We want a soft, air-filled six-axis arm with a sensing hand for our own experiments on how people, children included, touch and play with robots. People will hug it, push it and hold its hand. Around forearm and wrist they should find at least 50 mm of give, and the arm must notice contact there and at every fingertip. It should also show a simple picture on the lower front of its body, which stays put while the arm moves. We'll build two a year.

It should reach at least 550 mm from the shoulder to the plate that carries the hand, carry 3 kg at that plate with the hand counted in, and hold a 0.2 kg toy in its fingers. Arm joints should manage 150°/s. With everything filled, the elbow must still fold forward 80° and the wrist 60° either way. It has to take a 50 N sideways shove at the wrist. If the power goes, it must sink gently, not drop. We need a stop button on the robot and a second one outside its reach.

It stands on a 600 mm deep lab bench, including the space it needs behind it, and we may drill the bench. Two of us carry it between rooms, so keep it under 25 kg. Power is a 230 V, 10 A socket with an ordinary equipment lead. Sessions last a whole afternoon, in rooms up to 30 °C. The soft outside must come off without taking the hand off. We have a university workshop with machine tools, welding, sheet and wood gear, printers, forming, casting and sewing benches and an electronics lab, plus the usual outside suppliers.

**Design reasoning**

**What carries the load, the air or a skeleton**

The worst case is the arm held out level with 3 kg at the hand's plate. An air-filled beam 370 mm across starts to wrinkle at π·p·r³/2. At the 200 Pa that a small blower gives, that is 2 N m, and the shoulder needs about 35. Carrying that on air takes some 3.5 kPa in a tight skin, and the joints still need drives. So a rigid arm does the work, and the air only makes it soft.

The links are 264 mm from shoulder to elbow, 258 mm to the wrist and 123 mm to the hand's plate: 645 mm in all.

**Joint by joint**

I buy closed servo modules with motor, reducer, output bearing, driver and encoders inside. At two robots a year, designing our own gearboxes makes no sense.

- Shoulder: 3 kg × 9.81 × 0.645 m = 19 N m, plus about 4.3 kg of links and bladders at 0.37 m, 16 N m. Of the 200 W module's 44 N m, about 35 are used.
- Elbow: 3 kg at 0.381 m gives 11 N m, and links and bladders about 6 more. The 100 W module gives 25.
- Wrist: 3 kg at 0.123 m gives 3.6 N m. The hand's centre lies beyond the plate, which adds 0.8, and the last module and bladder add 0.5. That is 4.9 of 5.1 N m, the tightest joint.
- Base: no gravity, but a 50 N shove at 0.522 m asks 26 of 44 N m.
- Forearm roll: with the wrist bent it holds the same 4.9 N m, of 25. Hand roll sees only what lies off its axis.

All six turn at 175°/s. At the shoulder's full torque that is 44 × 3.05 = 134 W.

**Forks instead of one-sided joints**

A link hung on the output disc alone puts the shove's 26 N m of tilt into the module's own bearing. I close each pitch joint into a fork. One cheek is bolted to the disc; the other runs on a 15 × 24 × 5 ball bearing at the module's back. At the shoulder the two supports are 134.5 mm apart, so the tilt becomes a pair of 194 N forces. The shoulder and elbow forks are offset by 30 mm.

Cheeks are laser-cut from 6.35 mm aluminium and then milled; saddles and bridges are milled, tube and stubs turned. The upper arm tube is 33 mm outside and 25.4 mm inside. At the shoulder's estimated 66 N m peak its waist sees 66 000 / 2290 = 29 MPa.

**Cushions that feel**

Separate touch pads would leave gaps and hard spots. A sealed bladder is cushion and sensor at once: any dent raises its pressure. One long bladder over forearm and wrist would lock the joints between them, so there are two, 360 mm and 250 mm across. From the air-filled wall to the hard brim of the clamping cap there are about 97 mm on the forearm and 55 mm on the wrist.

Each bladder is two formed PVC halves, heat-sealed at the rim and clamped on a printed resin core by threaded caps over O-rings. Six pressure sensors sit on one board between the bladders, four for fingertips and two for bladders.

The bladders cost bending range. The large one touches the upper arm at 97° of elbow, the small one the board's rails at 77° of wrist. The controller stops each joint there.

**A cover long enough for a bent arm**

The elbow's axis lies 30 mm in front of the middle of a cover of 180 mm radius. Folding it by 97° asks up to 1.69 × 210 = 355 mm more cloth on the outside of the bend. A smooth tube would tear off its strings. So the cover has three sewn tiers, and the middle one is a gathered band. Its 168 mm of height hold about 530 mm of cloth in tucks, drawn together by four elastic strips.

The cover is tied at a collar on the pedestal and at the palm's stem. A blower keeps it full against the leaks of its seams. Skirt and dome open down the back with hook-and-loop tape, so the cover comes off over the hand once the bladders are emptied.

**The picture**

A display on the skin would crease and move with it. A small projector by the arm's foot throws the picture on the inside of the translucent cover by way of a mirror. It is sunk into the deck, so its mirror and stand end at z = 217 mm. The upper arm comes down to 221 mm, which leaves only 4 mm.

**A hand with four sensing fingers**

A two-jaw gripper would hold the toy, but nobody would hold hands with it. There are three fingers and a thumb, driven by seven small servos. Each finger's pitch servo bends two joints through a four-bar linkage, which saves a second servo and its lead in every finger.

As a straight finger starts to bend, its last link turns twice as fast as the first, so the tip's lever is 50 + 2 × 46 = 142 mm. At the rated 0.13 N m the tip presses with 0.13 / 0.142 = 0.9 N. A pinch between thumb and fingertips, with an assumed friction of 0.8, then holds 1.5 N; the toy weighs 2.0. So the fingers have to close round it and hold it against the palm. Each fingertip is a hollow silicone skin. Palm frame and finger links are printed in resin, as injection moulds make no sense for eight fingers a year.

**Pedestal, bench and heat**

Standing free against the 66 N m peak on feet 204 mm from the middle would take 66 / (9.81 × 0.204) = 33 kg, over the mass limit. So four M6 bolts come up from under the bench on 300 × 400 mm, with 66 / (2 × 0.3) = 110 N each. Bonded washers seat on the bench once the feet have given, so that tightening doesn't bend the floor plate.

The pedestal is aluminium plates on posts, closed with 5 mm flame-retardant ABS because it encloses the mains. Air enters by slots in the back, passes converters, computer and supply, and leaves by a 60 mm fan in the left side. At an estimated 47 m³/h it carries 0.335 × 47 = 16 W/K, so 215 W warm it by about 14 K.

**Power, stop and leads**

A 24 V, 1600 W supply gives 67 A; with all drives at their peak the whole robot draws 57 A. Two stop buttons act on two relays in series. One sits on the front panel, as at the back one would have to reach round the arm. Held out level, the arm brings its large bladder down to 99 mm above the bench in the middle, so the button sits 150 mm to the left, where the bladder stays at 179 mm and the button ends at 95. That holds with the arm straight ahead. Turned about 30° to the left, the level arm hangs its bladder in front of the button too, 99 mm above the bench, and lower with the elbow bent. So in every session someone keeps the second button at hand. The other is boxed, on a 5 m lead plugged into the pedestal's back. Straight fingers reach 645 + 270 = 915 mm from the shoulder, so it is kept at least 1.5 m away. The socket has no bridging cap: without the second button the drives stay off. The modules have no brakes. When the relays drop, a 1.5 ohm resistor is laid across the drive rail, and the motors brake the sinking arm.

The four large modules have a fused feed each; the two small ones share one. Leads and air tubes pass pitch joints beside the fork, across the axis. They cross each roll joint in one free bow between two clips, long enough for half a turn either way.

**Building and servicing**

The pedestal comes first, then the arm joint by joint. The large bladder is a closed ring and must go over the forearm before the wrist is fitted. The small one goes on before the palm. The cover is sewn on the bench and lowered on last.

**Check against the brief**

- Reach: met, 645 mm for the 550 asked.
- 3 kg at the plate: missed so far. By these sums every drive holds it, but the wrist has only 0.2 N m left for the pull of cover and leads, and the base module's own bearing takes the shoulder's 35 N m as tilt. With the toy held out as part of the 3 kg it needs about 5.2 N m, just over the rating, so only for short spells. The wrist needs a 100 W module too, with a larger saddle and fork, a heavier feed and fuse, and a wider small bladder to keep 50 mm of give round the joint. The module's extra 0.4 kg takes the shoulder to about 37 of its 44 N m; the larger fork and the elbow's brake come on top and have to be added up.
- 0.2 kg in the fingers: to be tested. At the rated torque a fingertip pinch is too weak, so it hangs on the grip round the toy. That grip has to be worked out for the toy's shape; a pinch would need pitch servos rated for 2.0 / (2 × 0.8) × 0.142 = 0.18 N m.
- 150°/s: met, 175°/s.
- Bend: met so far, elbow 97° for the 80° asked, wrist 77° for 60°. The larger wrist fork, the wider small bladder and the elbow's brake may cost some of that, so both angles have to be checked again with them drawn in.
- 50 mm of give: met at the bladders, 55 mm at the least. Between them there is only the cover and its air: 172 − 70 = 102 mm to the board's rails with the arm straight. With the wrist bent it isn't shown, and has to be measured with the cover filled.
- Contact: to be tested on the bladders and fingertips. Missed between the bladders, where the wrist joint itself lies: a touch there isn't sensed. A touch-sensing fabric must line the cover there, and be tested with the cover filled and the wrist bent. Its layers, how it is read and a plug that parts when the cover comes off have to be worked out.
- 50 N shove: missed so far. The base drive needs 26 of its 44 N m, but with the arm upright the base module's own bearing takes about 28 N m of tilt, with no second support. It needs one: a turntable bearing under the shoulder, sized for the 66 N m peak and the shove. The fork of the level arm leaves hardly any room for it there, so the shoulder must sit higher.
- Sinking: to be tested with the hand alone, missed with a full load. I estimate 40°/s with the hand alone, but 90°/s with 3 kg more at the plate, which isn't gentle. Shoulder and elbow need spring-applied brakes, weak enough that the arm held out still sinks with the hand alone. So they take at most 40°/s off, and the full load still sinks at about 90 − 40 = 50°/s; whether that is gentle has to be tested. Their torque has to be worked out, and the elbow's adds to the shoulder's load.
- Two stops: met for the second, on a 5 m lead, kept 1.5 m from an arm that reaches 915 mm. The first, on the front panel, stays open: turned to the left and lowered, the arm hangs in front of it. A further button on the right side, wired in series, must keep one free; until then someone must keep the second at hand.
- Picture: to be tested for brightness and sharpness. Staying put is missed with the arm level: the picture begins about 220 mm above the bench, where the upper arm then stands in the beam and pushes the cover out. Projector and mirror must throw it lower, clear of the arm.
- Bench: met for the pedestal, open for the arm. The pedestal is 440 mm deep, its stop button stands 28 mm out in front, and it wants 100 mm free behind it: 568 of the 600 mm. It also wants 100 mm on its left, and for work it must be bolted down. The arm can swing back far past the 220 + 100 = 320 mm behind its middle, so joint limits that keep it out of there have to be worked out and set in the controller.
- Mass: met so far, about 19.5 kg by estimate. That leaves 5.5 kg for the brakes, the bearing and the larger wrist module, to be added up once they are chosen.
- Mains: met, 1600 W / 230 V = 7 A, about 8 A with the supply's losses, of 10 A.
- Afternoon sessions at 30 °C: to be tested. The drives' heat under the cover, which is fed with pedestal air of up to 44 °C, has to be worked out first.
- Cover off with the hand on: to be tested on the first one.

The model that follows doesn't have the larger wrist module, the touch-sensing fabric, the turntable bearing, the brakes, the further stop button or the lower picture yet. Nobody should play with the robot before it has its brakes, the turntable bearing and the touch sensing at the wrist in place. The larger wrist module must be in before it carries its full load. At 175°/s straight fingers pass at 3.05 × 0.915 = 2.8 m/s, so limits for speed and force near people also have to be worked out and set before anyone plays with it.

design.py (build123d, millimetres) builds the pieces and their assembly, and ends with product, the parts list, where each made piece names the folder of its shop programs. Its other words: bodies: what moves as one, the first standing still; joins: how the copies of a body hold; joints: a tree, each at 0 in the pose drawn; loops: pins that close a linkage; cables: drawn only; order: each copy with the way it comes from, and how far; show: about six seconds of the product at work; slings: cloth or cord fast to two bodies; bends: pressed aside as the other moves; yearly: how many are made in a year; spec: the ratings, loads, sizes and flows of such a product; drives: what moves each axis; tools: tool points with their payload. Part 1 of 4:

FILE: design.py
"""Soft-covered six-axis arm with two sensing bladders and a four-fingered sensing hand."""
from functools import cache
from math import acos, atan2, ceil, cos, degrees, hypot, radians, sin, sqrt, tan

from build123d import *


# ---------------------------------------------------------------- sizes: pedestal
PANEL = 5  # white sheet; the panels meet at their inner corners
FRAME = 430
DECK_Z = 120  # the arm's foot stands here
FOOT_D, FOOT_H, FOOT_AT = 20, 3, (204, 180)  # two at each corner
# On its feet it only stands at rest. For work four M6 bolts hold it from under the bench: the shoulder's 66 N m peak asks 110 N of each
ANCHOR_HOLES, CLINCH_SHANK, CLINCH_D, CLINCH_H, CLINCH_SUNK = (300, 400), 8.7, 11, 4, 0.9
ANCHOR_WASHER = (13, 24, 2.5)  # ISO 7089 M12, bonded with epoxy under each anchor nut: it seats on the bench once the feet have given, so that the bolt can't bend the floor
FLOOR_T, DECK_T = 4.76, 6.35  # stock plate
FLOOR_Z = FOOT_H + FLOOR_T
POST_LEN = DECK_Z - DECK_T - FLOOR_Z
CORNER_POST, DECK_POST, DECK_POST_AT = 25.4, 19.05, (68, 85)  # stock bar
CORNER_AT = (FRAME - CORNER_POST) / 2
SIDE_SCREW_AT, SIDE_SCREW_Z = 204, (13, 107)
SIDE_BOTTOM = 1
SPLIT_GAP, SPLIT_SCREW_AT = 2, 12  # between the four quarters of the top
TOP_OPENING_R = 156
VENTS, VENT_W, VENT_H, VENT_PITCH, VENT_X = 12, 6, 70, 14, 95  # air inlet in the back
# The exhaust fan sits in the left panel between supply and deck, across from the inlet, so that the air passes converters, computer and supply
FAN_Y, FAN_Z, FAN_OPENING = -150, 81, 56
FAN, FAN_T, FAN_HOLES, FAN_BORE, FAN_HUB = 60, 25, 50, 57, 28  # standard 60 mm fan frame
FAN_SOCKET, FAN_SOCKET_DROP = (8, 6, 7), 18
GUARD_WIRE, GUARD_EYE, GUARD_RINGS = 1.6, 8, (16, 28, 40, 52)
INLET_X, INLET_Z, INLET_CUT, INLET_HOLES = -150, 75, (28, 48), 40  # IEC 60320 C14 with switch and fuse
STOP_X, STOP_Z, STOP_D = -150, 75, 22  # 22 mm control unit in the front, to the left of where the level arm's bladder hangs low with the base straight ahead
REMOTE_X, REMOTE_D = -108, 12  # M12 socket (IEC 61076-2-101) for a second stop button outside the arm's reach
COLLAR_R, COLLAR_WALL, COLLAR_H, COLLAR_LUG_R, COLLAR_LUG_T, COLLAR_BEAD = 148, 3, 14, 136, 4, 4
DUCT_D, DUCT_WALL, DUCT_BEND, DUCT_Y, DUCT_FLANGE, DUCT_HOLES, DUCT_SOCKET = 76, 2.5, 48, 92, 92, 74, 20  # 76 mm duct
BLOWER_H, BLOWER_D, BLOWER_LEN, BLOWER_HOLES = 50, 92, 90, (100, 30)
BLOWER_Y = DUCT_Y - DUCT_BEND - DUCT_SOCKET - BLOWER_LEN / 2
GROMMET_AT, GROMMET_D = (104, 30), 28
SUPPLY, SUPPLY_AT, SUPPLY_HOLES = (85, 300, 41), (-160, -35), (60, 240)
COMPUTER, COMPUTER_AT, COMPUTER_HOLES = (115, 111, 48), (146, -118), (95, 90)
EAR, EAR_T = 12, 3.5  # screw ears of the small units
CONVERTER, RELAY, FUSE_BLOCK, ADAPTER, RESISTOR = (74, 50, 30), (44, 36, 48), (60, 42, 30), (48, 18, 15), (50, 16, 16)
CONVERTER_12_AT, CONVERTER_7_AT, CONVERTER_5_AT = (146, -20), (146, 50), (146, 120)
RELAY_AT, ADAPTER_AT = [(-25, 178), (47, 178)], [(10, -150), (10, -182)]
FUSE_BLOCK_AT, DRIVE_FUSES_AT, RESISTOR_AT = (-112, 143), (135, 170), (40, 149)

BASE_RISE, UPPER_ARM, FOREARM, HAND_RISE, OFFSET = 159, 264, 258, 123, 30
SHOULDER_Z = DECK_Z + BASE_RISE
ELBOW_Z = SHOULDER_Z + UPPER_ARM
WRIST_Z = ELBOW_Z + FOREARM
FLANGE_Z = WRIST_Z + HAND_RISE
ROLL_Z = ELBOW_Z + 195  # disc of the forearm module


class Large:
    """Faces of the 54 mm servo modules, and what is bolted to them."""
    side, corner, disc, circle, pilot, across = 54, 4, 48, 42, 30, 18
    floor, flange, hub, window = 6, 50, 34, 25


class Small:
    """Faces of the 42 mm servo modules, and what is bolted to them."""
    side, corner, disc, circle, pilot, across = 42, 3, 36, 30, 18, 12
    floor, flange, hub, window = 8, 37, 23.5, 25


LEN_200, LEN_100, LEN_20 = 126, 108, 84
DISC_PROUD, DISC_LEN, PILOT_H, PILOT_PLAY = 3, 12, 2, 0.05
ROW, MODULE_TAP = 28, 7  # two rows of M3 holes on each side of a case
SOCKET_PITCH, SOCKET_SHIFT = 8, 5  # three sockets on one side, this far from the middle of the rows
POWER_SOCKET, POWER_SHIFT = (10.4, 5.4), 7.5  # two poles, 15 A, beside them
IDLER_GAP, IDLER_FLANGE = 6, 3
BEARING_BORE, BEARING_D, BEARING_W, BEARING_LIP = 15, 24, 5, 21  # 6802
BEARING_SEAT, BEARING_JOURNAL = BEARING_D + 0.01, BEARING_BORE + 0.005  # H7, k5: the bearing is pressed on its stub, and the cheek slides over it
SHOULDER_HALF, ELBOW_HALF, WRIST_HALF = ((length + IDLER_GAP) / 2 for length in (LEN_200, LEN_100, LEN_20))
ANGLE_H, ANGLE_W, ANGLE_T, ANGLE_BOLT = 101.6, 50.8, 6.35, (33, 17)  # stock angle
SADDLE_LEN, SADDLE_WALL, SADDLE_RIM, SADDLE_PLAY, SADDLE_LEAD_IN = 68, 4, 5, 0.1, 0.8
CBORE_D, CBORE_H = 6, 3.2
CHEEK_T, CHEEK_STEP = 6.35, 1
BRIDGE_AT, BRIDGE_T, BRIDGE_W, BRIDGE_HOLES = 44, 10, 56, (-21, -7, 7, 21)
WRIST_BRIDGE_AT, WRIST_BRIDGE_T, WRIST_BRIDGE_HOLES = 31, 8, (-15, 0, 15)
WINDOW_FROM, WINDOW_RIM, WINDOW_W, WINDOW_R = 29, 16, 36, 5
TUBE_D, TUBE_BORE, TUBE_FLANGE, TUBE_TAPER = 33, 25.4, 10, 20
TIE_Z, TIE_W, TIE_T, TIE_BUNDLE = (410, 460), 4.8, 1.2, 5.5  # cable ties round the tube and its six leads
LARGE_CLIP, SMALL_CLIP, CLIP_W, CLIP_T, CLIP_TAB, CLIP_PILOT, SADDLE_CLIP_AT = 16, 11, 8, 1, 3.5, 10, 26  # P-clips at both ends of each roll joint's loop
TUBE_LEN = UPPER_ARM - BRIDGE_AT - BRIDGE_T - Large.side / 2 - Large.floor
SPOOL_D, SPOOL_LAND = 52, 10
SPOOL_LEN = ROLL_Z - LEN_100 - ELBOW_Z - BRIDGE_AT - BRIDGE_T
RISER_D, RISER_BORE, RISER_FLANGE = 36, 12, 6
RISER_LEN = WRIST_Z - Small.side / 2 - Small.floor - ROLL_Z
BOARD, BOARD_T, BOARD_HOLES, BOARD_R = (52, 66), 1.6, (43, 57), 3
SENSORS = [(u, v) for v in (22, 10, -2) for u in (-9, 9)]  # four fingertips, then the two bladders
SENSOR_H, PLUGS = 11, {"supply": (-17, -15), "tips": (7, -15), "bladders": (0, -26)}
BOARD_X, BOARD_Z, BRACKET_T, BRACKET_BOSS, BRACKET_HOLES = 50, WRIST_Z - 64, 3, 5, 32
FENDER_T, FENDER_H = 4, 14  # round rails keep the small bladder off the board's edges and sensors
# The projector is sunk in the deck up to its lens: mirror and stand end at z = 217, and the upper arm comes no lower than 221 in any pose
PROJECTOR, PROJECTOR_AT, PROJECTOR_AIM, PROJECTOR_HOLES, WELL_PLAY = 55, (-102, -43), 35, 30, 1
OPTICS_LEAN = 13  # projector and mirror lean back as one
MIRROR_RISE, MIRROR_TILT, MIRROR, MIRROR_T = 60, 45, 40, 2
STAND_T, STAND_FOOT, STAND_DROP, STAND_SCREWS = 6, 13, 34, [(-12, 41), (12, 41)]

# ---------------------------------------------------------------- sizes: bladders and cover
MEMBRANE_T, MEMBRANE_DRAFT = 0.5, 3.5
MEMBRANE_SEAL, BRIM_T = 8, 2  # the flat land of the heat seal, outside its bend; the caps' brims
CORD, GROOVE_W, GROOVE_H, CORE_PITCH, CORE_PLAY, CORE_FLANGE = 2, 2.7, 1.6, 3, 0.2, 6
THREAD_DEPTH, THREAD_FLANK, THREAD_PLAY, THREAD_BEARING = 0.4, 30, 0.2, 0.05  # printed threads; the depth is in pitches
EAR_W, CORE_EAR_T, BARB_PLUG = 5, 3.9, 3
TUBE_OD = 3.175  # air tube, 1/8 in
TUBE_LOOP = {"index": 72, "middle": 50, "little": 36, "thumb": 38}  # how far each tube bows out behind its finger; enough for a full curl


class LargeBladder:
    d, h, z, module, length, disc_z = 360, 130, ELBOW_Z + 92, Large, LEN_100, ROLL_Z
    thread, rim, half, cap, oring, port, way = 88, 108, 24, 9, 96, 36.5, (28, 10.5)  # core
    brim, shoulder, bends = 71, 104, (3, 32, 48, 3)


class SmallBladder:
    d, h, z, module, length, disc_z = 250, 85, WRIST_Z + 60, Small, LEN_20, FLANGE_Z
    thread, rim, half, cap, oring, port, way = 72, 90, 12, 7, 79, 29.5, (22, 9)  # core
    brim, shoulder, bends = 58, 80, (3, 14, 25, 3)


FILM = 0.3
STRING_D, HEM_Z, NECK_R, NECK_Z = 4, 125, 27, 974
SKIRT_R, BAND_FROM, BAND_TO, LAP = 186, 402, 578, 8
DOME_R = LargeBladder.d / 2
SKIRT = [(COLLAR_R, DECK_Z + 1), (COLLAR_R, 129), (166, 131), (190, 176), (191, 270), (SKIRT_R, 370), (SKIRT_R, BAND_FROM)]
SKIRT_BENDS = (2, 25, 90, 900, 200)
DOME = [(DOME_R, BAND_TO - LAP), (DOME_R, 740), (152, 862), (107, 966), (76, 983), (40, 968), (NECK_R, 968), (NECK_R, 982.5)]
DOME_BENDS = (520, 600, 45, 35, 15, 2)
SEAM_W, SEAM_H, SEAM_FROM = 12, 1.2, 72  # the welts at both sides, which stop short of the neck
SKIRT_SEAM, DOME_SEAM = (134, BAND_FROM - LAP), (BAND_TO + LAP, NECK_Z + 2 * LAP)
OPENING, CLOSURE_W, CLOSURE_T = 0.2, 20, 1.2  # each tier's two edges butt down the back, where the cover opens
NECK_TUCKS, NECK_TUCK_W, NECK_TUCK_Z = (52, 63), 4, 950  # two tucks round the neck hold 100 mm for the wrist and the roll joints
# Wrinkles, each through three places (angle, height)
WRINKLE_R, WRINKLE_H = 5, 2.5
SKIRT_WRINKLES = [((-136, 330), (-97, 340), (-61, 381)), ((-130, 365), (-102, 366), (-76, 386)), ((-70, 340), (-62, 357), (-55, 373))]
DOME_WRINKLES = [((-49, 882), (-29, 886), (-6, 874)), ((-39, 778), (-21, 762), (-4, 754)), ((-31, 788), (-18, 784), (-5, 773)), ((-30, 586), (-17, 592), (-4, 602)),
                 ((-120, 592), (-90, 586), (-60, 590)), ((-96, 636), (-73, 622), (-54, 615)), *(((a, 925), (a + 2, 952), (a + 3, 974)) for a in range(22, 360, 45))]
# The gathers: radius, height, tilt and the way that the fold tilts to
FOLDS = [(178, 412, 1.6, 250), (186, 423, 2.8, 280), (180, 440, 1.2, 10), (186, 452, 1.8, 100), (177, 462, 2.8, 130), (185, 474, 1.2, 190), (180, 490, 2.6, 270),
         (186, 500, 3.0, 300), (177, 513, 1.6, 0), (185, 528, 1.8, 110), (174, 547, 1.6, 230), (180, 556, 1.4, 270), (175, 564, 0.4, 300)]
TUCK, TUCK_MOUTH, TUCK_ROOT = 24, 2.6, 1.8  # each valley runs on inward as a tuck, so that the band's 168 mm hold 530 of film
RELIEFS, ELASTIC_W, ELASTIC_T, CASING_W, RELIEF_LAP, TAB = 4, 50, 1, 84, 10, 6
RELIEF_KNEE = 545
PLEATS, PLEAT_PITCH, PLEAT, PLEAT_LAYER = 5, 30, 24, 1.3  # flat pleats make a casing 460 long, as long as its elastic when fully stretched

# ---------------------------------------------------------------- sizes: hand, from the flange
SERVO_W, SERVO_NOSE, SERVO_TAIL, SERVO_D, HORN_D, HORN_T, HORN_CIRCLE, SERVO_SOCKET = 24, 9, 27, 27, 18, 3, 12, -9
RIVET_D, RIVET_LEN, RIVET_HEAD, RIVET_GRIP, PIN_D, PRESS, RUN = 4, 7, 6, 4, 3, 0.05, 0.3
PIN_HOLE, RIVET_HOLE, BARB_HOLE = (d + 0.2 for d in (PIN_D, RIVET_D, BARB_PLUG))  # pins and barbs are set in epoxy, rivets pass freely
SOCKET_PLAY, SOCKET_WALL, SOCKET_DEPTH = 0.15, 2, 12
CASE_HOLES, CASE_HOLES_AT, CASE_HOLE_DEPTH, SHORT_RIVET_LEN = 12, -24, 3.5, 5  # the case's rivet holes, on the OLLO 6 mm grid
FINGER_PITCH, KNUCKLE_Z, ROLL_DROP, KNUCKLE_FLOOR = 42, 156, 45, 2.5
THUMB_AT, THUMB_TILT, THUMB_FLOOR = (60, -12, 77), 22, 5.2
PHALANX, PHALANX_W, HUB_W, SLOT_W = 50, 36, 16, 6
GROUND_PIN, LEVER_PIN, KNEE, EYE_R, COUPLER_R = (-16, 1), (6, -16), (-15.5, 12), 3.8, 3.2  # four-bar
TIP_D, TIP_SKIN, TIP_SEAT, TIP_CENTRE, TIP_THREAD, TIP_GRIP, PLATFORM_T, TIP_PORT = 36, 1.5, 16, 46, 30, 8, 2.5, 11
TIP_PITCH, TIP_GLAND, TIP_LIP, TIP_STRETCH, TIP_STOP = 2, 1.7, 2, 0.7, 1.5  # the ring squeezes the skin's lip by 15%
CURL = {"index": 10, "middle": 42, "little": 70, "thumb": 48}  # each finger's bend as it stands
PALM_FRONT, PALM_BACK, PALM_HALF, PALM_BOTTOM, PALM_TOP = -22, 17.5, 27, 59, 125.5
HEEL = [(-27, 94), (-60, 97), (-53, 70), (-30, PALM_BOTTOM)]
STEM_WALL, STEM_FLANGE, TANG = 3, 6, (20, 24, 22)
TANG_TONGUE, TANG_CATCH, TANG_BARB, SLIT = (8, 1.5, 14), 16.5, 0.7, 0.8
PLUG_WAY, PALM_CLIP_Z = (10, 8), 96
PAD_T, PAD_TONGUE, PAD_TOP, GRASP = 8, 19, 134, (0, -55, 130)
PAD_POCKET, PAD_POCKET_AT, PAD_PLUG, PAD_SQUEEZE = (40, 20), (-24, 79), 5, 0.8

CLEAR = {3: 3.4, 4: 4.5, 6: 6.6}
PITCH = {3: 0.5, 4: 0.7, 6: 1}
TAP_DEPTH = {3: 7.5, 4: 9}
WASHER = (6.4, 12, 1.6)  # ISO 7089 M6
FAN_WASHER, FAN_NUT = (4.3, 9, 0.8), (4, 7, 5)  # ISO 7089 M4, ISO 10511 M4
PILOT_2_9 = 2.3  # for 2.9 tapping screws
UP = (Align.CENTER, Align.CENTER, Align.MIN)
DOWN = (Align.CENTER, Align.CENTER, Align.MAX)
X, Y, Z = Vector(1, 0, 0), Vector(0, 1, 0), Vector(0, 0, 1)


# ---------------------------------------------------------------- helpers
def at(point, normal=Z):
    """A place on a face; its z points out of the face."""
    return Location(Plane(origin=tuple(point), z_dir=tuple(normal)))


def grid(w, h, centre=(0, 0)):
    return [(centre[0] + i * w / 2, centre[1] + j * h / 2) for i in (-1, 1) for j in (-1, 1)]


def ring(d, count, start=0):
    return [(d / 2 * cos(radians(start + k * 360 / count)), d / 2 * sin(radians(start + k * 360 / count))) for k in range(count)]


def turned(point, angle):
    a = radians(angle)
    return point[0] * cos(a) - point[1] * sin(a), point[0] * sin(a) + point[1] * cos(a)


def belt(*circles):
    """The convex face round circles (x, y, r), given anticlockwise."""
    runs = []
    for (x0, y0, r0), (x1, y1, r1) in zip(circles, circles[1:] + circles[:1]):
        a = atan2(y1 - y0, x1 - x0) - acos((r0 - r1) / hypot(x1 - x0, y1 - y0))
        runs.append((Vector(x0 + r0 * cos(a), y0 + r0 * sin(a)), Vector(x1 + r1 * cos(a), y1 + r1 * sin(a))))
    with BuildSketch() as sketch:
        with BuildLine():
            for (start, end), (following, _) in zip(runs, runs[1:] + runs[:1]):
                Line(start, end)
                TangentArc(end, following, tangent=end - start)
        make_face()
    return sketch.sketch


def half_section(*points):
    """A half section (radius, height) to revolve about z."""
    with BuildSketch(Plane.XZ) as sketch:
        Polygon(*points, align=None)
    return sketch.sketch


def film_section(points, bends, thickness):
    """The section of a film whose inside follows the points."""
    with BuildSketch(Plane.XZ) as sketch:
        with BuildLine():
            FilletPolyline(*points, radius=bends)
            offset(amount=thickness, side=Side.RIGHT)
        make_face()
    return sketch.sketch


def moved_out(points, by):
    """A rising line of (radius, height), moved outward square to itself; both ends keep their height."""
    line = [Vector(p) for p in points]
    outs = [(b - a).normalized().cross(Z) for a, b in zip(line, line[1:])]
    corners = [p + (m + n) * (by / (1 + m.dot(n))) for p, m, n in zip(line[1:-1], outs, outs[1:])]
    return [(p.X, p.Y) for p in (line[0] + X * by, *corners, line[-1] + X * by)]


def drill_depth(d, depth):
    return depth + 2 * PITCH[d]


@cache
def tapped(d, depth):
    """What a drill and a tap take out of a blind hole."""
    with BuildPart() as hole:
        Cylinder(d / 2, depth, align=DOWN)
        Cylinder((d - PITCH[d]) / 2, drill_depth(d, depth), align=DOWN)
    return hole.part


def root_radius(d, pitch):
    return d / 2 - THREAD_DEPTH * pitch


@cache
def ridge(d, pitch, start, end, nut=False):
    """A right-hand printed thread about z. In a nut it is the room for that thread, whose lower flank bears."""
    root, slope = root_radius(d, pitch), tan(radians(THREAD_FLANK))
    crest, below, above = (d / 2 + THREAD_PLAY, THREAD_BEARING, THREAD_PLAY) if nut else (d / 2, 0, 0)
    inner = root - 0.1
    wide, narrow = (pitch / 4 + slope * ((d / 2 + root) / 2 - r) for r in (inner, crest))
    with BuildPart() as turn:
        with BuildLine():
            path = Helix(pitch, pitch, d / 2)
        sweep(half_section((inner, -wide - below), (crest, -narrow - below), (crest, narrow + above), (inner, wide + above)), path, is_frenet=True)
    with BuildPart() as thread:
        with Locations(*[(0, 0, k * pitch) for k in range(-1, ceil(end / pitch) + 1)]):
            add(turn.part)
        with Locations((0, 0, start)):
            Box(2 * d, 2 * d, end - start, align=UP, mode=Mode.INTERSECT)
    return thread.part


def threads(places, d, depth, male=False, pitch=None):
    return [{"male": male, "d": d, "pitch": pitch or PITCH[d], "from": tuple(p.position), "to": tuple((p * Pos(0, 0, -depth)).position)} for p in places]


# ---------------------------------------------------------------- pedestal
CORNERS, DECK_POSTS = grid(2 * CORNER_AT, 2 * CORNER_AT), grid(2 * DECK_POST_AT[0], 2 * DECK_POST_AT[1])
FEET = grid(2 * FOOT_AT[0], 2 * FOOT_AT[1]) + grid(2 * FOOT_AT[1], 2 * FOOT_AT[0])
QUARTERS = [Rot(0, 0, 90 * k) for k in range(4)]
SPLIT_SCREWS = [(CORNER_AT, SPLIT_SCREW_AT), (SPLIT_SCREW_AT, CORNER_AT)]
SIDE_SCREWS = [(s * SIDE_SCREW_AT, z) for s in (-1, 1) for z in SIDE_SCREW_Z]
SMALL_UNITS = [*((CONVERTER, p) for p in (CONVERTER_12_AT, CONVERTER_7_AT, CONVERTER_5_AT)), *((RELAY, p) for p in RELAY_AT), (RESISTOR, RESISTOR_AT),
               (FUSE_BLOCK, FUSE_BLOCK_AT), (FUSE_BLOCK, DRIVE_FUSES_AT), *((ADAPTER, p) for p in ADAPTER_AT)]
FLOOR_THROUGH = CORNERS + DECK_POSTS + grid(*SUPPLY_HOLES, SUPPLY_AT) + grid(*COMPUTER_HOLES, COMPUTER_AT)
EAR_SCREWS = [(x + s * (size[0] + EAR) / 2, y) for size, (x, y) in SMALL_UNITS for s in (-1, 1)] + grid(*BLOWER_HOLES, (0, BLOWER_Y))
EARTH_AT = (-172, 168)
STAND = Pos(*PROJECTOR_AT, DECK_Z) * Rot(0, 0, PROJECTOR_AIM)
COLLAR_SCREWS = ring(2 * COLLAR_LUG_R, 6)
FOOT_BOLTS = grid(2 * (Large.side / 2 + ANGLE_BOLT[0]), 2 * ANGLE_BOLT[1])
DECK_TAPPED = [turned(p, 90 * k) for k in range(4) for p in SPLIT_SCREWS] + COLLAR_SCREWS + [tuple((STAND * Pos(*p)).position)[:2] for p in STAND_SCREWS]
DUCT_SCREWS = grid(DUCT_HOLES, DUCT_HOLES, (0, DUCT_Y))
SINK_D = 9  # ISO 10642 M4
POST_TAP, POST_SIDE_TAP = 11, 6.5
POST_ENDS = [at((0, 0, 0), -Z), at((0, 0, POST_LEN))]
POST_SIDES = [p for z in SIDE_SCREW_Z for p in (at((CORNER_POST / 2, SIDE_SCREW_AT - CORNER_AT, z - FLOOR_Z), X), at((SIDE_SCREW_AT - CORNER_AT, CORNER_POST / 2, z - FLOOR_Z), Y))]


def make_floor():
    with BuildPart() as floor:
        Box(FRAME, FRAME, FLOOR_T, align=UP)
        with Locations(*FLOOR_THROUGH):
            Hole(CLEAR[4] / 2)
        with Locations(*EAR_SCREWS, EARTH_AT):
            Hole(4 / 2)
        with Locations(*grid(*ANCHOR_HOLES)):
            Hole(CLINCH_SHANK / 2)
    return floor.part


def make_deck():
    with BuildPart() as deck:
        Box(FRAME, FRAME, DECK_T, align=UP)
        Hole(Large.pilot / 2 + RUN / 2)
        with Locations((0, DUCT_Y)):
            Hole(DUCT_D / 2)
        with Locations(GROMMET_AT):
            Hole(GROMMET_D / 2)
        with BuildSketch(Plane(Pos(*PROJECTOR_AT) * Rot(0, 0, PROJECTOR_AIM))):  # well for the projector, its stand and their screws' heads
            slant = DECK_T * tan(radians(OPTICS_LEAN))
            with Locations((0, -slant / 2)):
                RectangleRounded(PROJECTOR + 2 * WELL_PLAY, PROJECTOR / cos(radians(OPTICS_LEAN)) + slant + 2 * WELL_PLAY, 5)
            with Locations((0, PROJECTOR / 2)):
                RectangleRounded(MIRROR + 2 * WELL_PLAY, 2 * (STAND_T + 2 + WELL_PLAY), 3.5)
        extrude(amount=DECK_T, mode=Mode.SUBTRACT)
        with Locations(*CORNERS):
            Hole(CLEAR[4] / 2)
        with Locations(*[(*p, DECK_T) for p in DECK_POSTS]):
            CounterSinkHole(CLEAR[4] / 2, SINK_D / 2, counter_sink_angle=90)
        with Locations(*DUCT_SCREWS):
            Hole(CLEAR[3] / 2)
        with Locations(*DECK_TAPPED):
            Hole(4 / 2)
        with Locations(*FOOT_BOLTS):
            Hole(6 / 2)
    return deck.part


def make_corner_post():
    with BuildPart() as post:
        Box(CORNER_POST, CORNER_POST, POST_LEN, align=UP)
        with Locations(*POST_ENDS):
            add(tapped(4, POST_TAP), mode=Mode.SUBTRACT)
        with Locations(*POST_SIDES):
            add(tapped(4, POST_SIDE_TAP), mode=Mode.SUBTRACT)
    return post.part


def make_deck_post():
    with BuildPart() as post:
        Box(DECK_POST, DECK_POST, POST_LEN, align=UP)
        with Locations(*POST_ENDS):
            add(tapped(4, POST_TAP), mode=Mode.SUBTRACT)
    return post.part


def make_top_quarter():
    with BuildPart() as quarter:
        with BuildSketch():
            with Locations((SPLIT_GAP / 2, SPLIT_GAP / 2)):
                Rectangle((FRAME - SPLIT_GAP) / 2, (FRAME - SPLIT_GAP) / 2, align=Align.MIN)
            Circle(TOP_OPENING_R, mode=Mode.SUBTRACT)
        extrude(amount=PANEL)
        with Locations((CORNER_AT, CORNER_AT), *SPLIT_SCREWS):
            Hole(CLEAR[4] / 2)
    return quarter.part


def make_side_panel():
    with BuildPart() as panel:
        with Locations((0, (SIDE_BOTTOM + DECK_Z) / 2)):
            Box(FRAME, DECK_Z - SIDE_BOTTOM, PANEL, align=UP)
        with Locations(*SIDE_SCREWS):
            Hole(CLEAR[4] / 2)
    return panel.part


def make_front_panel():
    with BuildPart() as panel:
        add(make_side_panel())
        with Locations((STOP_X, STOP_Z)):
            Hole(STOP_D / 2 + RUN / 2)
    return panel.part


INLET_SCREWS = [(-INLET_X + s * INLET_HOLES / 2, INLET_Z) for s in (-1, 1)]


def make_back_panel():
    """Seen from behind, so its x runs against the product's."""
    with BuildPart() as panel:
        add(make_side_panel())
        with BuildSketch():
            with Locations((-VENT_X, DECK_Z / 2)), GridLocations(VENT_PITCH, 0, VENTS, 1):
                SlotOverall(VENT_H, VENT_W, rotation=90)
            with Locations((-INLET_X, INLET_Z)):
                RectangleRounded(*INLET_CUT, 2)
            with Locations((-REMOTE_X, STOP_Z)):
                Circle(REMOTE_D / 2 + RUN / 2)
            with Locations(*INLET_SCREWS):
                Circle(CLEAR[3] / 2)
        extrude(amount=PANEL, mode=Mode.SUBTRACT)
    return panel.part


FAN_SCREWS = grid(FAN_HOLES, FAN_HOLES)


def make_left_panel():
    """Seen from the left, so its x runs against the product's y."""
    with BuildPart() as panel:
        add(make_side_panel())
        with Locations((-FAN_Y, FAN_Z)):
            Hole(FAN_OPENING / 2)
            with Locations(*FAN_SCREWS):
                Hole(CLEAR[4] / 2)
    return panel.part


def make_collar():
    """The cover's drawstring grips it, under the bead."""
    with BuildPart() as collar:
        revolve(half_section((COLLAR_R - COLLAR_WALL, 0), (COLLAR_R, 0), (COLLAR_R, COLLAR_H - COLLAR_BEAD), (COLLAR_R + COLLAR_BEAD, COLLAR_H - COLLAR_BEAD + 0.5),
                             (COLLAR_R + COLLAR_BEAD, COLLAR_H - 2), (COLLAR_R + COLLAR_BEAD - 2, COLLAR_H), (COLLAR_R - COLLAR_WALL, COLLAR_H)), Axis.Z)
        with BuildSketch():
            with PolarLocations(COLLAR_R - COLLAR_WALL, len(COLLAR_SCREWS)):
                SlotCenterToCenter(2 * (COLLAR_R - COLLAR_WALL - COLLAR_LUG_R), 14)
            Circle(COLLAR_R - 1, mode=Mode.INTERSECT)
        extrude(amount=COLLAR_LUG_T)
        with Locations(*COLLAR_SCREWS):
            Hole(CLEAR[4] / 2)
    return collar.part


def make_duct():
    """An elbow from the blower's spigot up to the deck; its origin is the middle of its flange."""
    drop = POST_LEN - BLOWER_H - DUCT_BEND
    with BuildPart() as duct:
        with BuildSketch():
            RectangleRounded(DUCT_FLANGE, DUCT_FLANGE, 9)
        extrude(amount=-drop)
        Hole(DUCT_D / 2)
        with BuildSketch(Plane.XY.offset(-drop)):
            Circle(DUCT_D / 2 + DUCT_WALL)
            Circle(DUCT_D / 2, mode=Mode.SUBTRACT)
        revolve(axis=Axis((0, -DUCT_BEND, -drop), -X), revolution_arc=90)
        with BuildSketch(Plane((0, -DUCT_BEND, -drop - DUCT_BEND), z_dir=-Y)):
            Circle(DUCT_D / 2 + DUCT_WALL)
            Circle(DUCT_D / 2 + RUN / 2, mode=Mode.SUBTRACT)
        extrude(amount=DUCT_SOCKET)
        with Locations(*grid(DUCT_HOLES, DUCT_HOLES)):
            Hole(PILOT_2_9 / 2, drop)
    return duct.part


def make_inlet_guard():
    """Glued on the blower's inlet; no finger passes its rings."""
    with BuildPart() as guard:
        with BuildSketch():
            Circle(DUCT_D / 2 + DUCT_WALL)
            for r in range(DUCT_D // 2, 8, -8):
                Circle(r, mode=Mode.SUBTRACT)
                Circle(r - 6.5)
            with PolarLocations(0, 2, angular_range=180):
                Rectangle(DUCT_D + DUCT_WALL, 3)
        extrude(amount=-DUCT_WALL)
        with BuildSketch():
            Circle(DUCT_D / 2 + DUCT_WALL)
            Circle(DUCT_D / 2 + RUN / 2, mode=Mode.SUBTRACT)
        extrude(amount=DUCT_SOCKET - 4)
    return guard.part


def make_blower():
    """In-line blower, about its axis; its fan stays undrawn."""
    end = BLOWER_LEN / 2
    with BuildPart() as blower:
        with Locations((0, -BLOWER_H, 0)):
            Box(BLOWER_HOLES[0] + EAR, EAR_T, BLOWER_HOLES[1] + EAR, align=(Align.CENTER, Align.MIN, Align.CENTER))
            Box(30, 8, BLOWER_HOLES[1], align=(Align.CENTER, Align.MIN, Align.CENTER))
        half = [(DUCT_D / 2, end + DUCT_SOCKET), (DUCT_D / 2, end), (BLOWER_D / 2, end - 12)]
        revolve(half_section((0, end + DUCT_SOCKET), *half, *[(r, -z) for r, z in half[::-1]], (0, -end - DUCT_SOCKET)), Axis.Z)
        Hole(DUCT_D / 2 - 2)
        Cylinder(16, 60)
        with PolarLocations(0, 3):
            Box(DUCT_D / 2, 2, 30, align=(Align.MIN, Align.CENTER, Align.CENTER))
        with Locations(*[at((x, -BLOWER_H, z), -Y) for x, z in grid(*BLOWER_HOLES)]):
            Hole(CLEAR[4] / 2, EAR_T)
    return blower.part


FAN_PLUG = Location(Plane((-FAN / 2, -FAN_SOCKET_DROP, -FAN_T / 2), x_dir=Z, z_dir=-X))


def make_exhaust_fan():
    """About its outlet face; it blows along z, and its blades stay undrawn."""
    with BuildPart() as fan:
        with BuildSketch():
            RectangleRounded(FAN, FAN, 4)
            Circle(FAN_BORE / 2, mode=Mode.SUBTRACT)
        extrude(amount=-FAN_T)
        with PolarLocations(0, 2, 45, 180):
            Box(FAN, 3, 3, align=DOWN)
        Cylinder(FAN_HUB / 2, FAN_T - 2, align=DOWN)
        with Locations(*FAN_SCREWS):
            Hole(CLEAR[4] / 2)
        with Locations(FAN_PLUG):  # keyed two-pole socket
            Box(*FAN_SOCKET, align=UP)
            Box(FAN_SOCKET[0] - 2, FAN_SOCKET[1] - 2, FAN_SOCKET[2], align=UP, mode=Mode.SUBTRACT)
    return fan.part


def make_fan_guard():
    """Wire rings on two crossed legs; no finger passes them."""
    with BuildPart() as guard:
        with BuildSketch():
            with PolarLocations(0, 2, 45, 180):
                Rectangle(hypot(FAN_HOLES, FAN_HOLES), GUARD_WIRE)
            with Locations(*FAN_SCREWS):
                Circle(GUARD_EYE / 2)
                Circle(CLEAR[4] / 2, mode=Mode.SUBTRACT)
        extrude(amount=GUARD_WIRE)
        with Locations((0, 0, 1.25 * GUARD_WIRE)):
            for d in GUARD_RINGS:
                Torus(d / 2, GUARD_WIRE / 2)
    return guard.part


def underside(holes):
    return [at((*p, 0), -Z) for p in grid(*holes)]


def make_supply():
    with BuildPart() as supply:
        Box(*SUPPLY, align=UP)
        with Locations((0, SUPPLY[1] / 2, SUPPLY[2])):  # step for the terminal strip
            Box(SUPPLY[0] - 10, 28, 36, mode=Mode.SUBTRACT)
        with Locations((0, -60, SUPPLY[2])):  # fan grille
            Hole(19, 2)
        with Locations(*underside(SUPPLY_HOLES)):
            Hole(4 / 2, 6)
    return supply.part


def make_computer():
    with BuildPart() as computer:
        Box(*COMPUTER, align=UP)
        fillet(computer.edges().filter_by(Axis.Z), 10)
        with Locations((-COMPUTER[0] / 2, 0, COMPUTER[2] / 2)), GridLocations(0, 22, 1, 4):  # two USB, HDMI and supply sockets
            Box(8, 15, 8, mode=Mode.SUBTRACT)
        with Locations(*underside(COMPUTER_HOLES)):
            Hole(4 / 2, 6)
    return computer.part


def make_unit(size, fins=0):
    """A converter, relay, resistor, fuse block or bus adapter with two screw ears."""
    with BuildPart() as unit:
        Box(*size, align=UP)
        fillet(unit.edges().filter_by(Axis.Z), 2)
        if fins:
            with Locations((0, 0, size[2])), GridLocations(size[0] / (fins + 1), 0, fins, 1):
                Box(4, size[1], 12, mode=Mode.SUBTRACT)
        with BuildSketch():
            SlotOverall(size[0] + 2 * EAR, EAR)
        extrude(amount=EAR_T)
        with GridLocations(size[0] + EAR, 0, 2, 1):
            Hole(CLEAR[4] / 2)
    return unit.part


def make_mains_inlet():
    with BuildPart() as inlet:
        with BuildSketch():
            RectangleRounded(INLET_HOLES + 10, INLET_CUT[1] + 10, 6)
        extrude(amount=EAR_T)
        with BuildSketch():
            RectangleRounded(INLET_CUT[0] - 0.5, INLET_CUT[1] - 0.5, 2)
        extrude(amount=-28)
        with Locations((0, -12, EAR_T)):
            Box(24, 17, 16, align=DOWN, mode=Mode.SUBTRACT)
        with Locations((0, 15, EAR_T)):
            Box(18, 11, 3, align=UP)
        with GridLocations(INLET_HOLES, 0, 2, 1):
            Hole(CLEAR[3] / 2)
    return inlet.part


def make_stop_button():
    with BuildPart() as button:
        revolve(half_section((0, -42), (10, -42), (10, -14), (STOP_D / 2, -14), (STOP_D / 2, 0), (14.5, 0), (14.5, 8), (9, 8), (9, 14), (20, 16), (20, 22), (12, 27), (0, 28)), Axis.Z)
    return button.part


def make_stop_socket():
    """With the plug of the second stop button's lead."""
    with BuildPart() as socket:
        revolve(half_section((0, -20), (5, -20), (5, -12), (REMOTE_D / 2, -12), (REMOTE_D / 2, 0), (8.5, 0), (8.5, 3), (7, 3), (7, 44), (6, 45), (0, 45)), Axis.Z)
    return socket.part


def make_anchor_nut():
    with BuildPart() as nut:
        Cylinder(CLINCH_D / 2, CLINCH_H, align=UP)
        Cylinder(CLINCH_SHANK / 2, CLINCH_SUNK, align=DOWN)
        Hole(6 / 2)
    return nut.part


def make_grommet():
    r = GROMMET_D / 2
    with BuildPart() as grommet:
        revolve(half_section((r - 2, -2), (r + 3, -2), (r + 3, 0), (r, 0), (r, DECK_T), (r + 3, DECK_T), (r + 3, DECK_T + 2), (r - 2, DECK_T + 2)), Axis.Z)
    return grommet.part


# ---------------------------------------------------------------- projector
LENS = Rot(-OPTICS_LEAN, 0, 0)
MIRROR_PLACE = LENS * Pos(0, 0, MIRROR_RISE) * Rot(180 - MIRROR_TILT, 0, 0) * Pos(0, MIRROR / 2, 0)  # it begins on the lens's axis, and lies on the beam's side
PROJECTOR_BACK = [at((s * PROJECTOR_HOLES / 2, PROJECTOR / 2, -PROJECTOR / 2), Y) for s in (-1, 1)]


def make_optics_stand():
    back = PROJECTOR / 2
    high, brow = (tuple((MIRROR_PLACE * Pos(0, MIRROR / 2, -MIRROR_T - behind)).position)[1:] for behind in (0, STAND_T))
    knee = high[1] - (back - high[0]) * tan(radians(MIRROR_TILT + OPTICS_LEAN))
    seat = [turned(p, -OPTICS_LEAN) for p in ((back, 0), (back, -STAND_DROP), (back + STAND_T, -STAND_DROP), (back + STAND_T, 0))]
    with BuildPart() as stand:
        with BuildSketch(Plane.YZ):
            Polygon(*seat, (back + STAND_T, 0), (back + STAND_T, knee + 2), brow, high, (back, knee), align=None)
        extrude(amount=MIRROR / 2, both=True)
        with BuildSketch() as foot:
            with Locations((0, back + STAND_T + STAND_FOOT / 2)):
                Rectangle(MIRROR, STAND_FOOT)
            fillet(foot.vertices().group_by(Axis.Y)[-1], 5)
        extrude(amount=PANEL)
        with Locations(*[(*p, 0) for p in STAND_SCREWS]):
            Hole(CLEAR[4] / 2, 2 * PANEL)
        with Locations(*[LENS * p for p in PROJECTOR_BACK]):
            Hole(CLEAR[3] / 2, 2 * STAND_T)
    return stand.part


def make_projector():
    """Its origin is the lens, which looks up at the mirror. Its beam lies wholly to one side of the lens's axis, and so rises from the mirror's height."""
    with BuildPart() as projector:
        Box(PROJECTOR, PROJECTOR, PROJECTOR, align=DOWN)
        fillet(projector.edges().filter_by(Axis.Z), 4)
        Hole(7, 2)
        with Locations(*PROJECTOR_BACK):
            Hole(3 / 2, MODULE_TAP)
    return projector.part


def make_mirror():
    with BuildPart() as mirror:
        Box(MIRROR, MIRROR, MIRROR_T, align=DOWN)
    return mirror.part


# ---------------------------------------------------------------- arm: bought modules, each about the face of its disc
def side_holes(m, length, normals=(X, Y, -X, -Y), rows=(-1, 1)):
    middle = -(length + IDLER_GAP) / 2
    return [at(n * (m.side / 2) + Z.cross(n) * (s * m.across) + Z * (middle + row * ROW), n) for n in normals for row in rows for s in (-1, 1)]


def back_holes(m, length):
    return [at((*p, -length), -Z) for p in ring(m.circle, 4, 45)]


def disc_holes(m, count=8, start=0):
    return [Pos(*p) for p in ring(m.circle, count, start)]


def socket_z(length):
    return SOCKET_SHIFT - (length + IDLER_GAP) / 2


def make_module_case(m, length):
    with BuildPart() as case:
        with Locations((0, 0, -DISC_PROUD)):
            Box(m.side, m.side, length - DISC_PROUD, align=DOWN)
        chamfer(case.edges().filter_by(Axis.Z), m.corner)
        Hole(m.disc / 2 + PILOT_PLAY, DISC_LEN)
        with Locations((0, 0, -length)):
            Cylinder((m.pilot - PILOT_PLAY) / 2, PILOT_H, align=DOWN)
        chamfer(case.edges().group_by(Axis.Z)[0], 0.4)
        with Locations(*side_holes(m, length), *back_holes(m, length)):
            Hole(3 / 2, MODULE_TAP)
        with Locations((0, m.side / 2, socket_z(length))), GridLocations(SOCKET_PITCH, 0, 3, 1):  # keyed sockets: bus in, analogue inputs, bus out
            Box(SOCKET_PITCH - 1, 8, 6, mode=Mode.SUBTRACT)
        with Locations((0, m.side / 2, socket_z(length) + POWER_SHIFT)):
            Box(POWER_SOCKET[0], 8, POWER_SOCKET[1], mode=Mode.SUBTRACT)
    return case.part


def make_module_disc(m):
    with BuildPart() as disc:
        Cylinder(m.disc / 2, DISC_LEN, align=DOWN)
        Cylinder((m.pilot - PILOT_PLAY) / 2, PILOT_H, align=UP)
        chamfer(disc.edges().group_by(Axis.Z)[-1], 0.4)
        with Locations(*disc_holes(m)):
            Hole(3 / 2, MODULE_TAP)
    return disc.part


# ---------------------------------------------------------------- arm: brackets and links
ANGLE_UPRIGHT = [at((ANGLE_T, s * Large.across, LEN_200 - SHOULDER_HALF + row * ROW), X) for s in (-1, 1) for row in (-1, 1)]
ANGLE_FOOT = [at((ANGLE_BOLT[0], s * ANGLE_BOLT[1], ANGLE_T)) for s in (-1, 1)]


def make_foot_angle():
    with BuildPart() as angle:
        extrude(half_section((0, 0), (ANGLE_W, 0), (ANGLE_W, ANGLE_T), (ANGLE_T, ANGLE_T), (ANGLE_T, ANGLE_H), (0, ANGLE_H)), Large.side / 2, both=True)
        with Locations(*ANGLE_UPRIGHT):
            Hole(CLEAR[3] / 2, ANGLE_T)
        with Locations(*ANGLE_FOOT):
            Hole(CLEAR[6] / 2, ANGLE_T)
    return angle.part


def saddle_height(m):
    return m.floor + m.side / 2 + m.across + SADDLE_RIM


def saddle_holes(m):
    return [at((row * ROW, s * (m.side / 2 + SADDLE_WALL), m.floor + m.side / 2 + k * m.across), Y * s) for s in (-1, 1) for row in (-1, 1) for k in (-1, 1)]


def saddle_windows(m):
    """The module's plugs are reached through these."""
    return [at((SOCKET_SHIFT, s * (m.side / 2 + SADDLE_WALL), m.floor + m.side / 2), Y * s) for s in (-1, 1)]


BRACKET_TAPS = [at((SADDLE_LEN / 2, s * BRACKET_HOLES / 2, Small.floor / 2), X) for s in (-1, 1)]
SADDLE_CLIP_TAP = at((SADDLE_CLIP_AT, Large.side / 2 + SADDLE_WALL, Large.floor / 2), Y)
WRIST_CLIP_TAP = at((-SADDLE_LEN / 2, BRACKET_HOLES / 2, Small.floor / 2), -X)


def make_saddle(m=Large, taps=(SADDLE_CLIP_TAP,)):
    """Holds a pitch module across the link below it."""
    with BuildPart() as saddle:
        Box(SADDLE_LEN, m.side + 2 * SADDLE_WALL, saddle_height(m), align=UP)
        with Locations((0, 0, m.floor)):
            Box(SADDLE_LEN, m.side + SADDLE_PLAY, saddle_height(m), align=UP, mode=Mode.SUBTRACT)
        chamfer(saddle.edges().filter_by(Axis.X).group_by(Axis.Z)[-1].sort_by(Axis.Y)[1:3], SADDLE_LEAD_IN)
        Hole(m.pilot / 2)
        with Locations(*[Pos(0, 0, m.floor) * p for p in disc_holes(m)]):
            CounterBoreHole(CLEAR[3] / 2, CBORE_D / 2, CBORE_H)
        with Locations(*saddle_holes(m)):
            Hole(CLEAR[3] / 2, SADDLE_WALL)
        with Locations(*saddle_windows(m)):
            Hole(m.window / 2, SADDLE_WALL)
        with Locations(*taps):
            add(tapped(3, TAP_DEPTH[3]), mode=Mode.SUBTRACT)
    return saddle.part


def make_wrist_saddle():
    return make_saddle(Small, [*BRACKET_TAPS, WRIST_CLIP_TAP])


class Fork:
    """The angled fork of shoulder and elbow."""
    module, offset, start, thick, width, holes, screw = Large, -OFFSET, BRIDGE_AT, BRIDGE_T, BRIDGE_W, BRIDGE_HOLES, 4


class WristFork:
    module, offset, start, thick, width, holes, screw = Small, 0, WRIST_BRIDGE_AT, WRIST_BRIDGE_T, Small.side, WRIST_BRIDGE_HOLES, 3


def cheek_outline(f):
    r, top = 2, f.start + f.thick
    left, right = f.offset - f.width / 2 + r, f.offset + f.width / 2 - r
    return belt((0, 0, f.module.side / 2), (right, top - r, r), (left, top - r, r), *([(left, f.start - r, r)] if f.offset else []))


def cheek_holes(f):
    return [(f.offset + y, f.start + f.thick / 2) for y in f.holes]


def make_cheek(f, idler):
    """A fork's cheek, on the module's disc or on its idler; the step in its inner face locates the bridge."""
    with BuildPart() as cheek:
        extrude(cheek_outline(f), CHEEK_T)
        with Locations((f.offset, f.start, CHEEK_T if idler else 0)):
            Box(3 * f.width, 2 * f.thick, 2 * CHEEK_STEP, align=(Align.CENTER, Align.MIN, Align.CENTER), mode=Mode.SUBTRACT)
        with Locations(*cheek_holes(f)):
            Hole(CLEAR[f.screw] / 2)
        if idler:
            with Locations((0, 0, CHEEK_T)):
                CounterBoreHole(BEARING_LIP / 2, BEARING_SEAT / 2, BEARING_W)
        else:
            Hole(f.module.pilot / 2)
            with Locations(*disc_holes(f.module)):
                Hole(CLEAR[3] / 2)
    return cheek.part


def make_drive_cheek():
    return make_cheek(Fork, False)


def make_idler_cheek():
    return make_cheek(Fork, True)


def make_wrist_drive_cheek():
    return make_cheek(WristFork, False)


def make_wrist_idler_cheek():
    return make_cheek(WristFork, True)


def bridge_ends(f, half):
    return [at((s * (half + CHEEK_STEP), y, f.thick / 2), X * s) for s in (1, -1) for y in f.holes]


def bridge_windows(half):
    width = half + CHEEK_STEP - WINDOW_RIM - WINDOW_FROM
    return [(s * (WINDOW_FROM + width / 2), 0) for s in (-1, 1)], width


def make_bridge(half, count):
    with BuildPart() as bridge:
        Box(2 * (half + CHEEK_STEP), BRIDGE_W, BRIDGE_T, align=UP)
        Hole(Large.pilot / 2)
        with Locations(*disc_holes(Large, count)):
            Hole(CLEAR[3] / 2)
        places, width = bridge_windows(half)
        with BuildSketch(), Locations(*places):
            RectangleRounded(width, WINDOW_W, WINDOW_R)
        extrude(amount=BRIDGE_T, mode=Mode.SUBTRACT)
        with Locations(*bridge_ends(Fork, half)):
            add(tapped(4, TAP_DEPTH[4]), mode=Mode.SUBTRACT)
    return bridge.part


def make_shoulder_bridge():
    return make_bridge(SHOULDER_HALF, 8)


def make_elbow_bridge():
    return make_bridge(ELBOW_HALF, 4)


def make_wrist_bridge():
    with BuildPart() as bridge:
        Box(2 * (WRIST_HALF + CHEEK_STEP), Small.side, WRIST_BRIDGE_T, align=UP)
        Hole(Small.pilot / 2)
        with Locations(*[at((*p, 0), -Z) for p in ring(Small.circle, 4, 45)]):
            CounterBoreHole(CLEAR[3] / 2, CBORE_D / 2, CBORE_H)
        with Locations(*bridge_ends(WristFork, WRIST_HALF)):
            add(tapped(3, TAP_DEPTH[3]), mode=Mode.SUBTRACT)
    return bridge.part


LEAD_IN = 0.4


def spigot(m, z, way):
    """A pilot that stands out of the face at z, from its tip to its root."""
    r = (m.pilot - PILOT_PLAY) / 2
    return [(r - LEAD_IN, z + way * PILOT_H), (r, z + way * (PILOT_H - LEAD_IN)), (r, z)]


TUBE_END = [*spigot(Large, 0, -1), (Large.flange / 2, 0), (Large.flange / 2, TUBE_FLANGE), (TUBE_D / 2, TUBE_FLANGE + TUBE_TAPER)]

TUBE_TAPS = [at((*p, z), Z * s) for z, s in ((0, -1), (TUBE_LEN, 1)) for p in ring(Large.circle, 8)]


def make_upper_arm_tube():
    half = [(TUBE_BORE / 2, -PILOT_H), *TUBE_END]
    with BuildPart() as tube:
        revolve(half_section(*half, *[(r, TUBE_LEN - z) for r, z in half[::-1]]), Axis.Z)
        with Locations(*TUBE_TAPS):
            add(tapped(3, TAP_DEPTH[3]), mode=Mode.SUBTRACT)
    return tube.part


def make_cable_tie():
    with BuildPart() as tie:
        for grown, mode in ((TIE_T, Mode.ADD), (0, Mode.SUBTRACT)):
            extrude(belt((0, 0, TUBE_D / 2 + grown), (0, TIE_BUNDLE, TUBE_D / 2 + grown)), TIE_W / 2, both=True, mode=mode)
        with Locations((TUBE_D / 2 + TIE_T / 2, 0, 0)):
            Box(6, 8, TIE_W + 3, align=(Align.MIN, Align.CENTER, Align.CENTER))
    return tie.part


def clip_eye(d):
    return d / 2 + CLIP_T + CLIP_TAB, 0, d / 2 + CLIP_T


def make_clip(d):
    """A P-clip, about its screw hole; the leads run along y."""
    with BuildPart() as clip:
        with Locations((-CLIP_TAB, 0, 0)):
            Box(CLIP_TAB + clip_eye(d)[0], CLIP_W, 2 * CLIP_T, align=(Align.MIN, Align.CENTER, Align.MIN))
        Hole(CLEAR[3] / 2)
        with Locations(at(clip_eye(d), Y)):
            Cylinder(d / 2 + CLIP_T, CLIP_W)
            Hole(d / 2)
    return clip.part


SPOOL_OUTSIDE = [*spigot(Large, 0, -1), (SPOOL_D / 2, 0), (SPOOL_D / 2, SPOOL_LEN)]
SPOOL_TAPS = [at((*p, 0), -Z) for p in ring(Large.circle, 4)]
SPOOL_BORES = [at((*p, 0), -Z) for p in ring(Large.circle, 4, 45)]
RECESS = PILOT_H + 0.3


def make_forearm_spool():
    with BuildPart() as spool:
        revolve(half_section((Large.window / 2, -PILOT_H), *SPOOL_OUTSIDE, (Large.pilot / 2, SPOOL_LEN), (Large.pilot / 2, SPOOL_LEN - RECESS), (Large.window / 2, SPOOL_LEN - RECESS)), Axis.Z)
        with Locations(*SPOOL_TAPS):
            add(tapped(3, TAP_DEPTH[3]), mode=Mode.SUBTRACT)
        with Locations(*SPOOL_BORES):
            CounterBoreHole(CLEAR[3] / 2, CBORE_D / 2, SPOOL_LEN - SPOOL_LAND)
    return spool.part


RISER_OUTSIDE = [*spigot(Small, RISER_LEN, 1), (RISER_D / 2, RISER_LEN), (RISER_D / 2, RISER_FLANGE), (Large.flange / 2, RISER_FLANGE), (Large.flange / 2, 0)]
RISER_TAPS = [Pos(0, 0, RISER_LEN) * p for p in disc_holes(Small)]


def make_wrist_riser():
    with BuildPart() as riser:
        revolve(half_section((RISER_BORE / 2, RISER_LEN + PILOT_H), *RISER_OUTSIDE, (Large.pilot / 2, 0), (Large.pilot / 2, RECESS), (RISER_BORE / 2, RECESS)), Axis.Z)
        with Locations(*disc_holes(Large)):
            Hole(CLEAR[3] / 2, RISER_FLANGE)
        with Locations(*RISER_TAPS):
            add(tapped(3, TAP_DEPTH[3]), mode=Mode.SUBTRACT)
    return riser.part


IDLER_BORE, IDLER_SHOULDER = 9, 17.5


def idler_outside(m):
    r, end = BEARING_JOURNAL / 2, IDLER_GAP + BEARING_W
    return [(r - LEAD_IN, end), (r, end - LEAD_IN), (r, IDLER_GAP), (IDLER_SHOULDER / 2, IDLER_GAP), (IDLER_SHOULDER / 2, IDLER_GAP - 1), (m.hub / 2, IDLER_GAP - 1),
            (m.hub / 2, IDLER_FLANGE), (m.flange / 2, IDLER_FLANGE), (m.flange / 2, 0)]


def make_idler_stub(m=Large):
    """On the back of a pitch module; carries the fork's 6802 bearing."""
    with BuildPart() as stub:
        revolve(half_section((IDLER_BORE / 2, IDLER_GAP + BEARING_W), *idler_outside(m), (m.pilot / 2, 0), (m.pilot / 2, RECESS), (IDLER_BORE / 2, RECESS)), Axis.Z)
        with Locations(*disc_holes(m, 4, 45)):
            Hole(CLEAR[3] / 2)
    return stub.part


def make_wrist_idler_stub():
    return make_idler_stub(Small)


# ---------------------------------------------------------------- sensor board
WRIST_SADDLE_Z = ROLL_Z + RISER_LEN
BRACKET_UP = WRIST_SADDLE_Z + Small.floor / 2 - BOARD_Z


def make_sensor_board():
    with BuildPart() as board:
        with BuildSketch():
            RectangleRounded(*BOARD, BOARD_R)
        extrude(amount=BOARD_T)
        with Locations(*grid(*BOARD_HOLES)):
            Hole(3.2 / 2)
    return board.part


def make_board_bracket():
    """In the board's coordinates; hangs from the wrist saddle's end."""
    back, top = -BRACKET_BOSS - BRACKET_T, BRACKET_UP + Small.floor / 2 - 0.5
    with BuildPart() as fender:
        with BuildSketch(Plane.YZ):
            RectangleRounded(BOARD[1] + 4, FENDER_H - back, 7, align=(Align.CENTER, Align.MIN))
        extrude(amount=FENDER_T / 2, both=True)
        fillet(fender.edges().filter_by(Plane.YZ), 0.45 * FENDER_T)
    with BuildPart() as bracket:
        with BuildSketch(Plane.XY.offset(back)):
            with Locations((0, (top - BOARD[1] / 2) / 2)):
                RectangleRounded(BOARD[0], top + BOARD[1] / 2, BOARD_R)
            RectangleRounded(BOARD[0] - 22, BOARD[1] - 22, 5, mode=Mode.SUBTRACT)
        extrude(amount=BRACKET_T)
        with Locations((0, BRACKET_UP, back)):
            Box(BRACKET_HOLES + 8, Small.floor - 1, BOARD_X + back - SADDLE_LEN / 2, align=DOWN)
        with Locations((0, 0, back)), GridLocations(BOARD[0] + 2 * RUN + FENDER_T, 0, 2, 1):
            add(fender.part)
        with Locations((0, 0, back)), GridLocations(BOARD[0], 0, 2, 1):
            Box(FENDER_T + 2 * RUN, BOARD[1] - 16, BRACKET_T, align=UP)
        with Locations(*grid(*BOARD_HOLES)):
            Cylinder(3.5, BRACKET_BOSS, align=DOWN)
            Hole(PILOT_2_9 / 2)
        with Locations((0, BRACKET_UP)), GridLocations(BRACKET_HOLES, 0, 2, 1):
            Hole(CLEAR[3] / 2)
    return bracket.part


# ---------------------------------------------------------------- bladders, each about its middle
def core_end(b):
    return b.half + b.cap + 1


def ear_screws(b):
    return [Pos(0, 0, b.disc_z - b.z) * p * Pos(0, 0, CORE_PLAY / 2 + CORE_EAR_T) for p in side_holes(b.module, b.length, (X, -X), (1,))]


def core_ports(b):
    return [Pos(s * b.port, 0, core_end(b)) for s in (1, -1)]


def cap_places(b):
    return [Rot(a, 0, 0) * Pos(0, 0, b.half + MEMBRANE_T) for a in (0, 180)]


def make_core(b):
    """Slides over a roll module and is screwed to it by two ears; a cap screws on each end."""
    r, rim, end, m = b.thread / 2, b.rim / 2, core_end(b), b.module
    seal, seat, root = (b.oring + CORD) / 2, b.half + MEMBRANE_T, root_radius(b.thread, CORE_PITCH)
    half = [(r, b.half - CORE_FLANGE - 2), (rim, b.half - CORE_FLANGE + 2), (rim, b.half), (seal + GROOVE_W / 2, b.half), (seal + GROOVE_W / 2, b.half - GROOVE_H),
            (seal - GROOVE_W / 2, b.half - GROOVE_H), (seal - GROOVE_W / 2, b.half), (r, b.half), (r, seat - 0.1), (root, seat - 0.1), (root, end - 0.5), (root - 0.5, end), (0, end)]
    with BuildPart() as core:
        revolve(half_section(*half, *[(x, -z) for x, z in half[::-1]]), Axis.Z)
        with Locations(*cap_places(b)):
            add(ridge(b.thread, CORE_PITCH, 0.5, b.cap - 0.5))
        with GridLocations(m.side + CORE_PLAY + CORE_EAR_T, 0, 2, 1):
            Box(CORE_EAR_T, 2 * (m.across + EAR_W - 1), ear_screws(b)[0].position.Z + EAR_W, align=UP)
        with BuildSketch() as bore:
            Rectangle(m.side + CORE_PLAY, m.side + CORE_PLAY)
            chamfer(bore.vertices(), m.corner - 1)
            RectangleRounded(b.way[0], m.side + 2 * b.way[1], 4)  # ways for cables and tubes
        extrude(amount=b.h, both=True, mode=Mode.SUBTRACT)
        with Locations(*ear_screws(b)):
            Hole(CLEAR[3] / 2, CORE_EAR_T + 1)
        with Locations(*core_ports(b)):  # airways of the sensor's barb and the filling valve
            Hole(BARB_HOLE / 2, end + 1)
        with Locations(at((r, 0, 0), X), at((-r, 0, 0), -X)):
            Hole(BARB_PLUG / 2 + 0.5, r - b.port + 2)
    return core.part


def make_cap(b):
    """A ring nut; it clamps the membrane on the O-ring, and its brim keeps the membrane off the fork's edges and the leads."""
    with BuildPart() as cap:
        Cylinder(b.rim / 2, b.cap, align=UP)
        Cylinder(b.brim, BRIM_T, align=UP)
        fillet(cap.edges().filter_by(GeomType.CIRCLE), 0.45 * BRIM_T)
        Hole(root_radius(b.thread, CORE_PITCH) + THREAD_PLAY)
        add(ridge(b.thread, CORE_PITCH, -1, b.cap + 1, nut=True), mode=Mode.SUBTRACT)
        with Locations((0, 0, b.cap)), PolarLocations(b.rim / 2, 12):  # notches for a hook spanner
            Cylinder(3, b.cap - 3, align=DOWN, mode=Mode.SUBTRACT)
    return cap.part
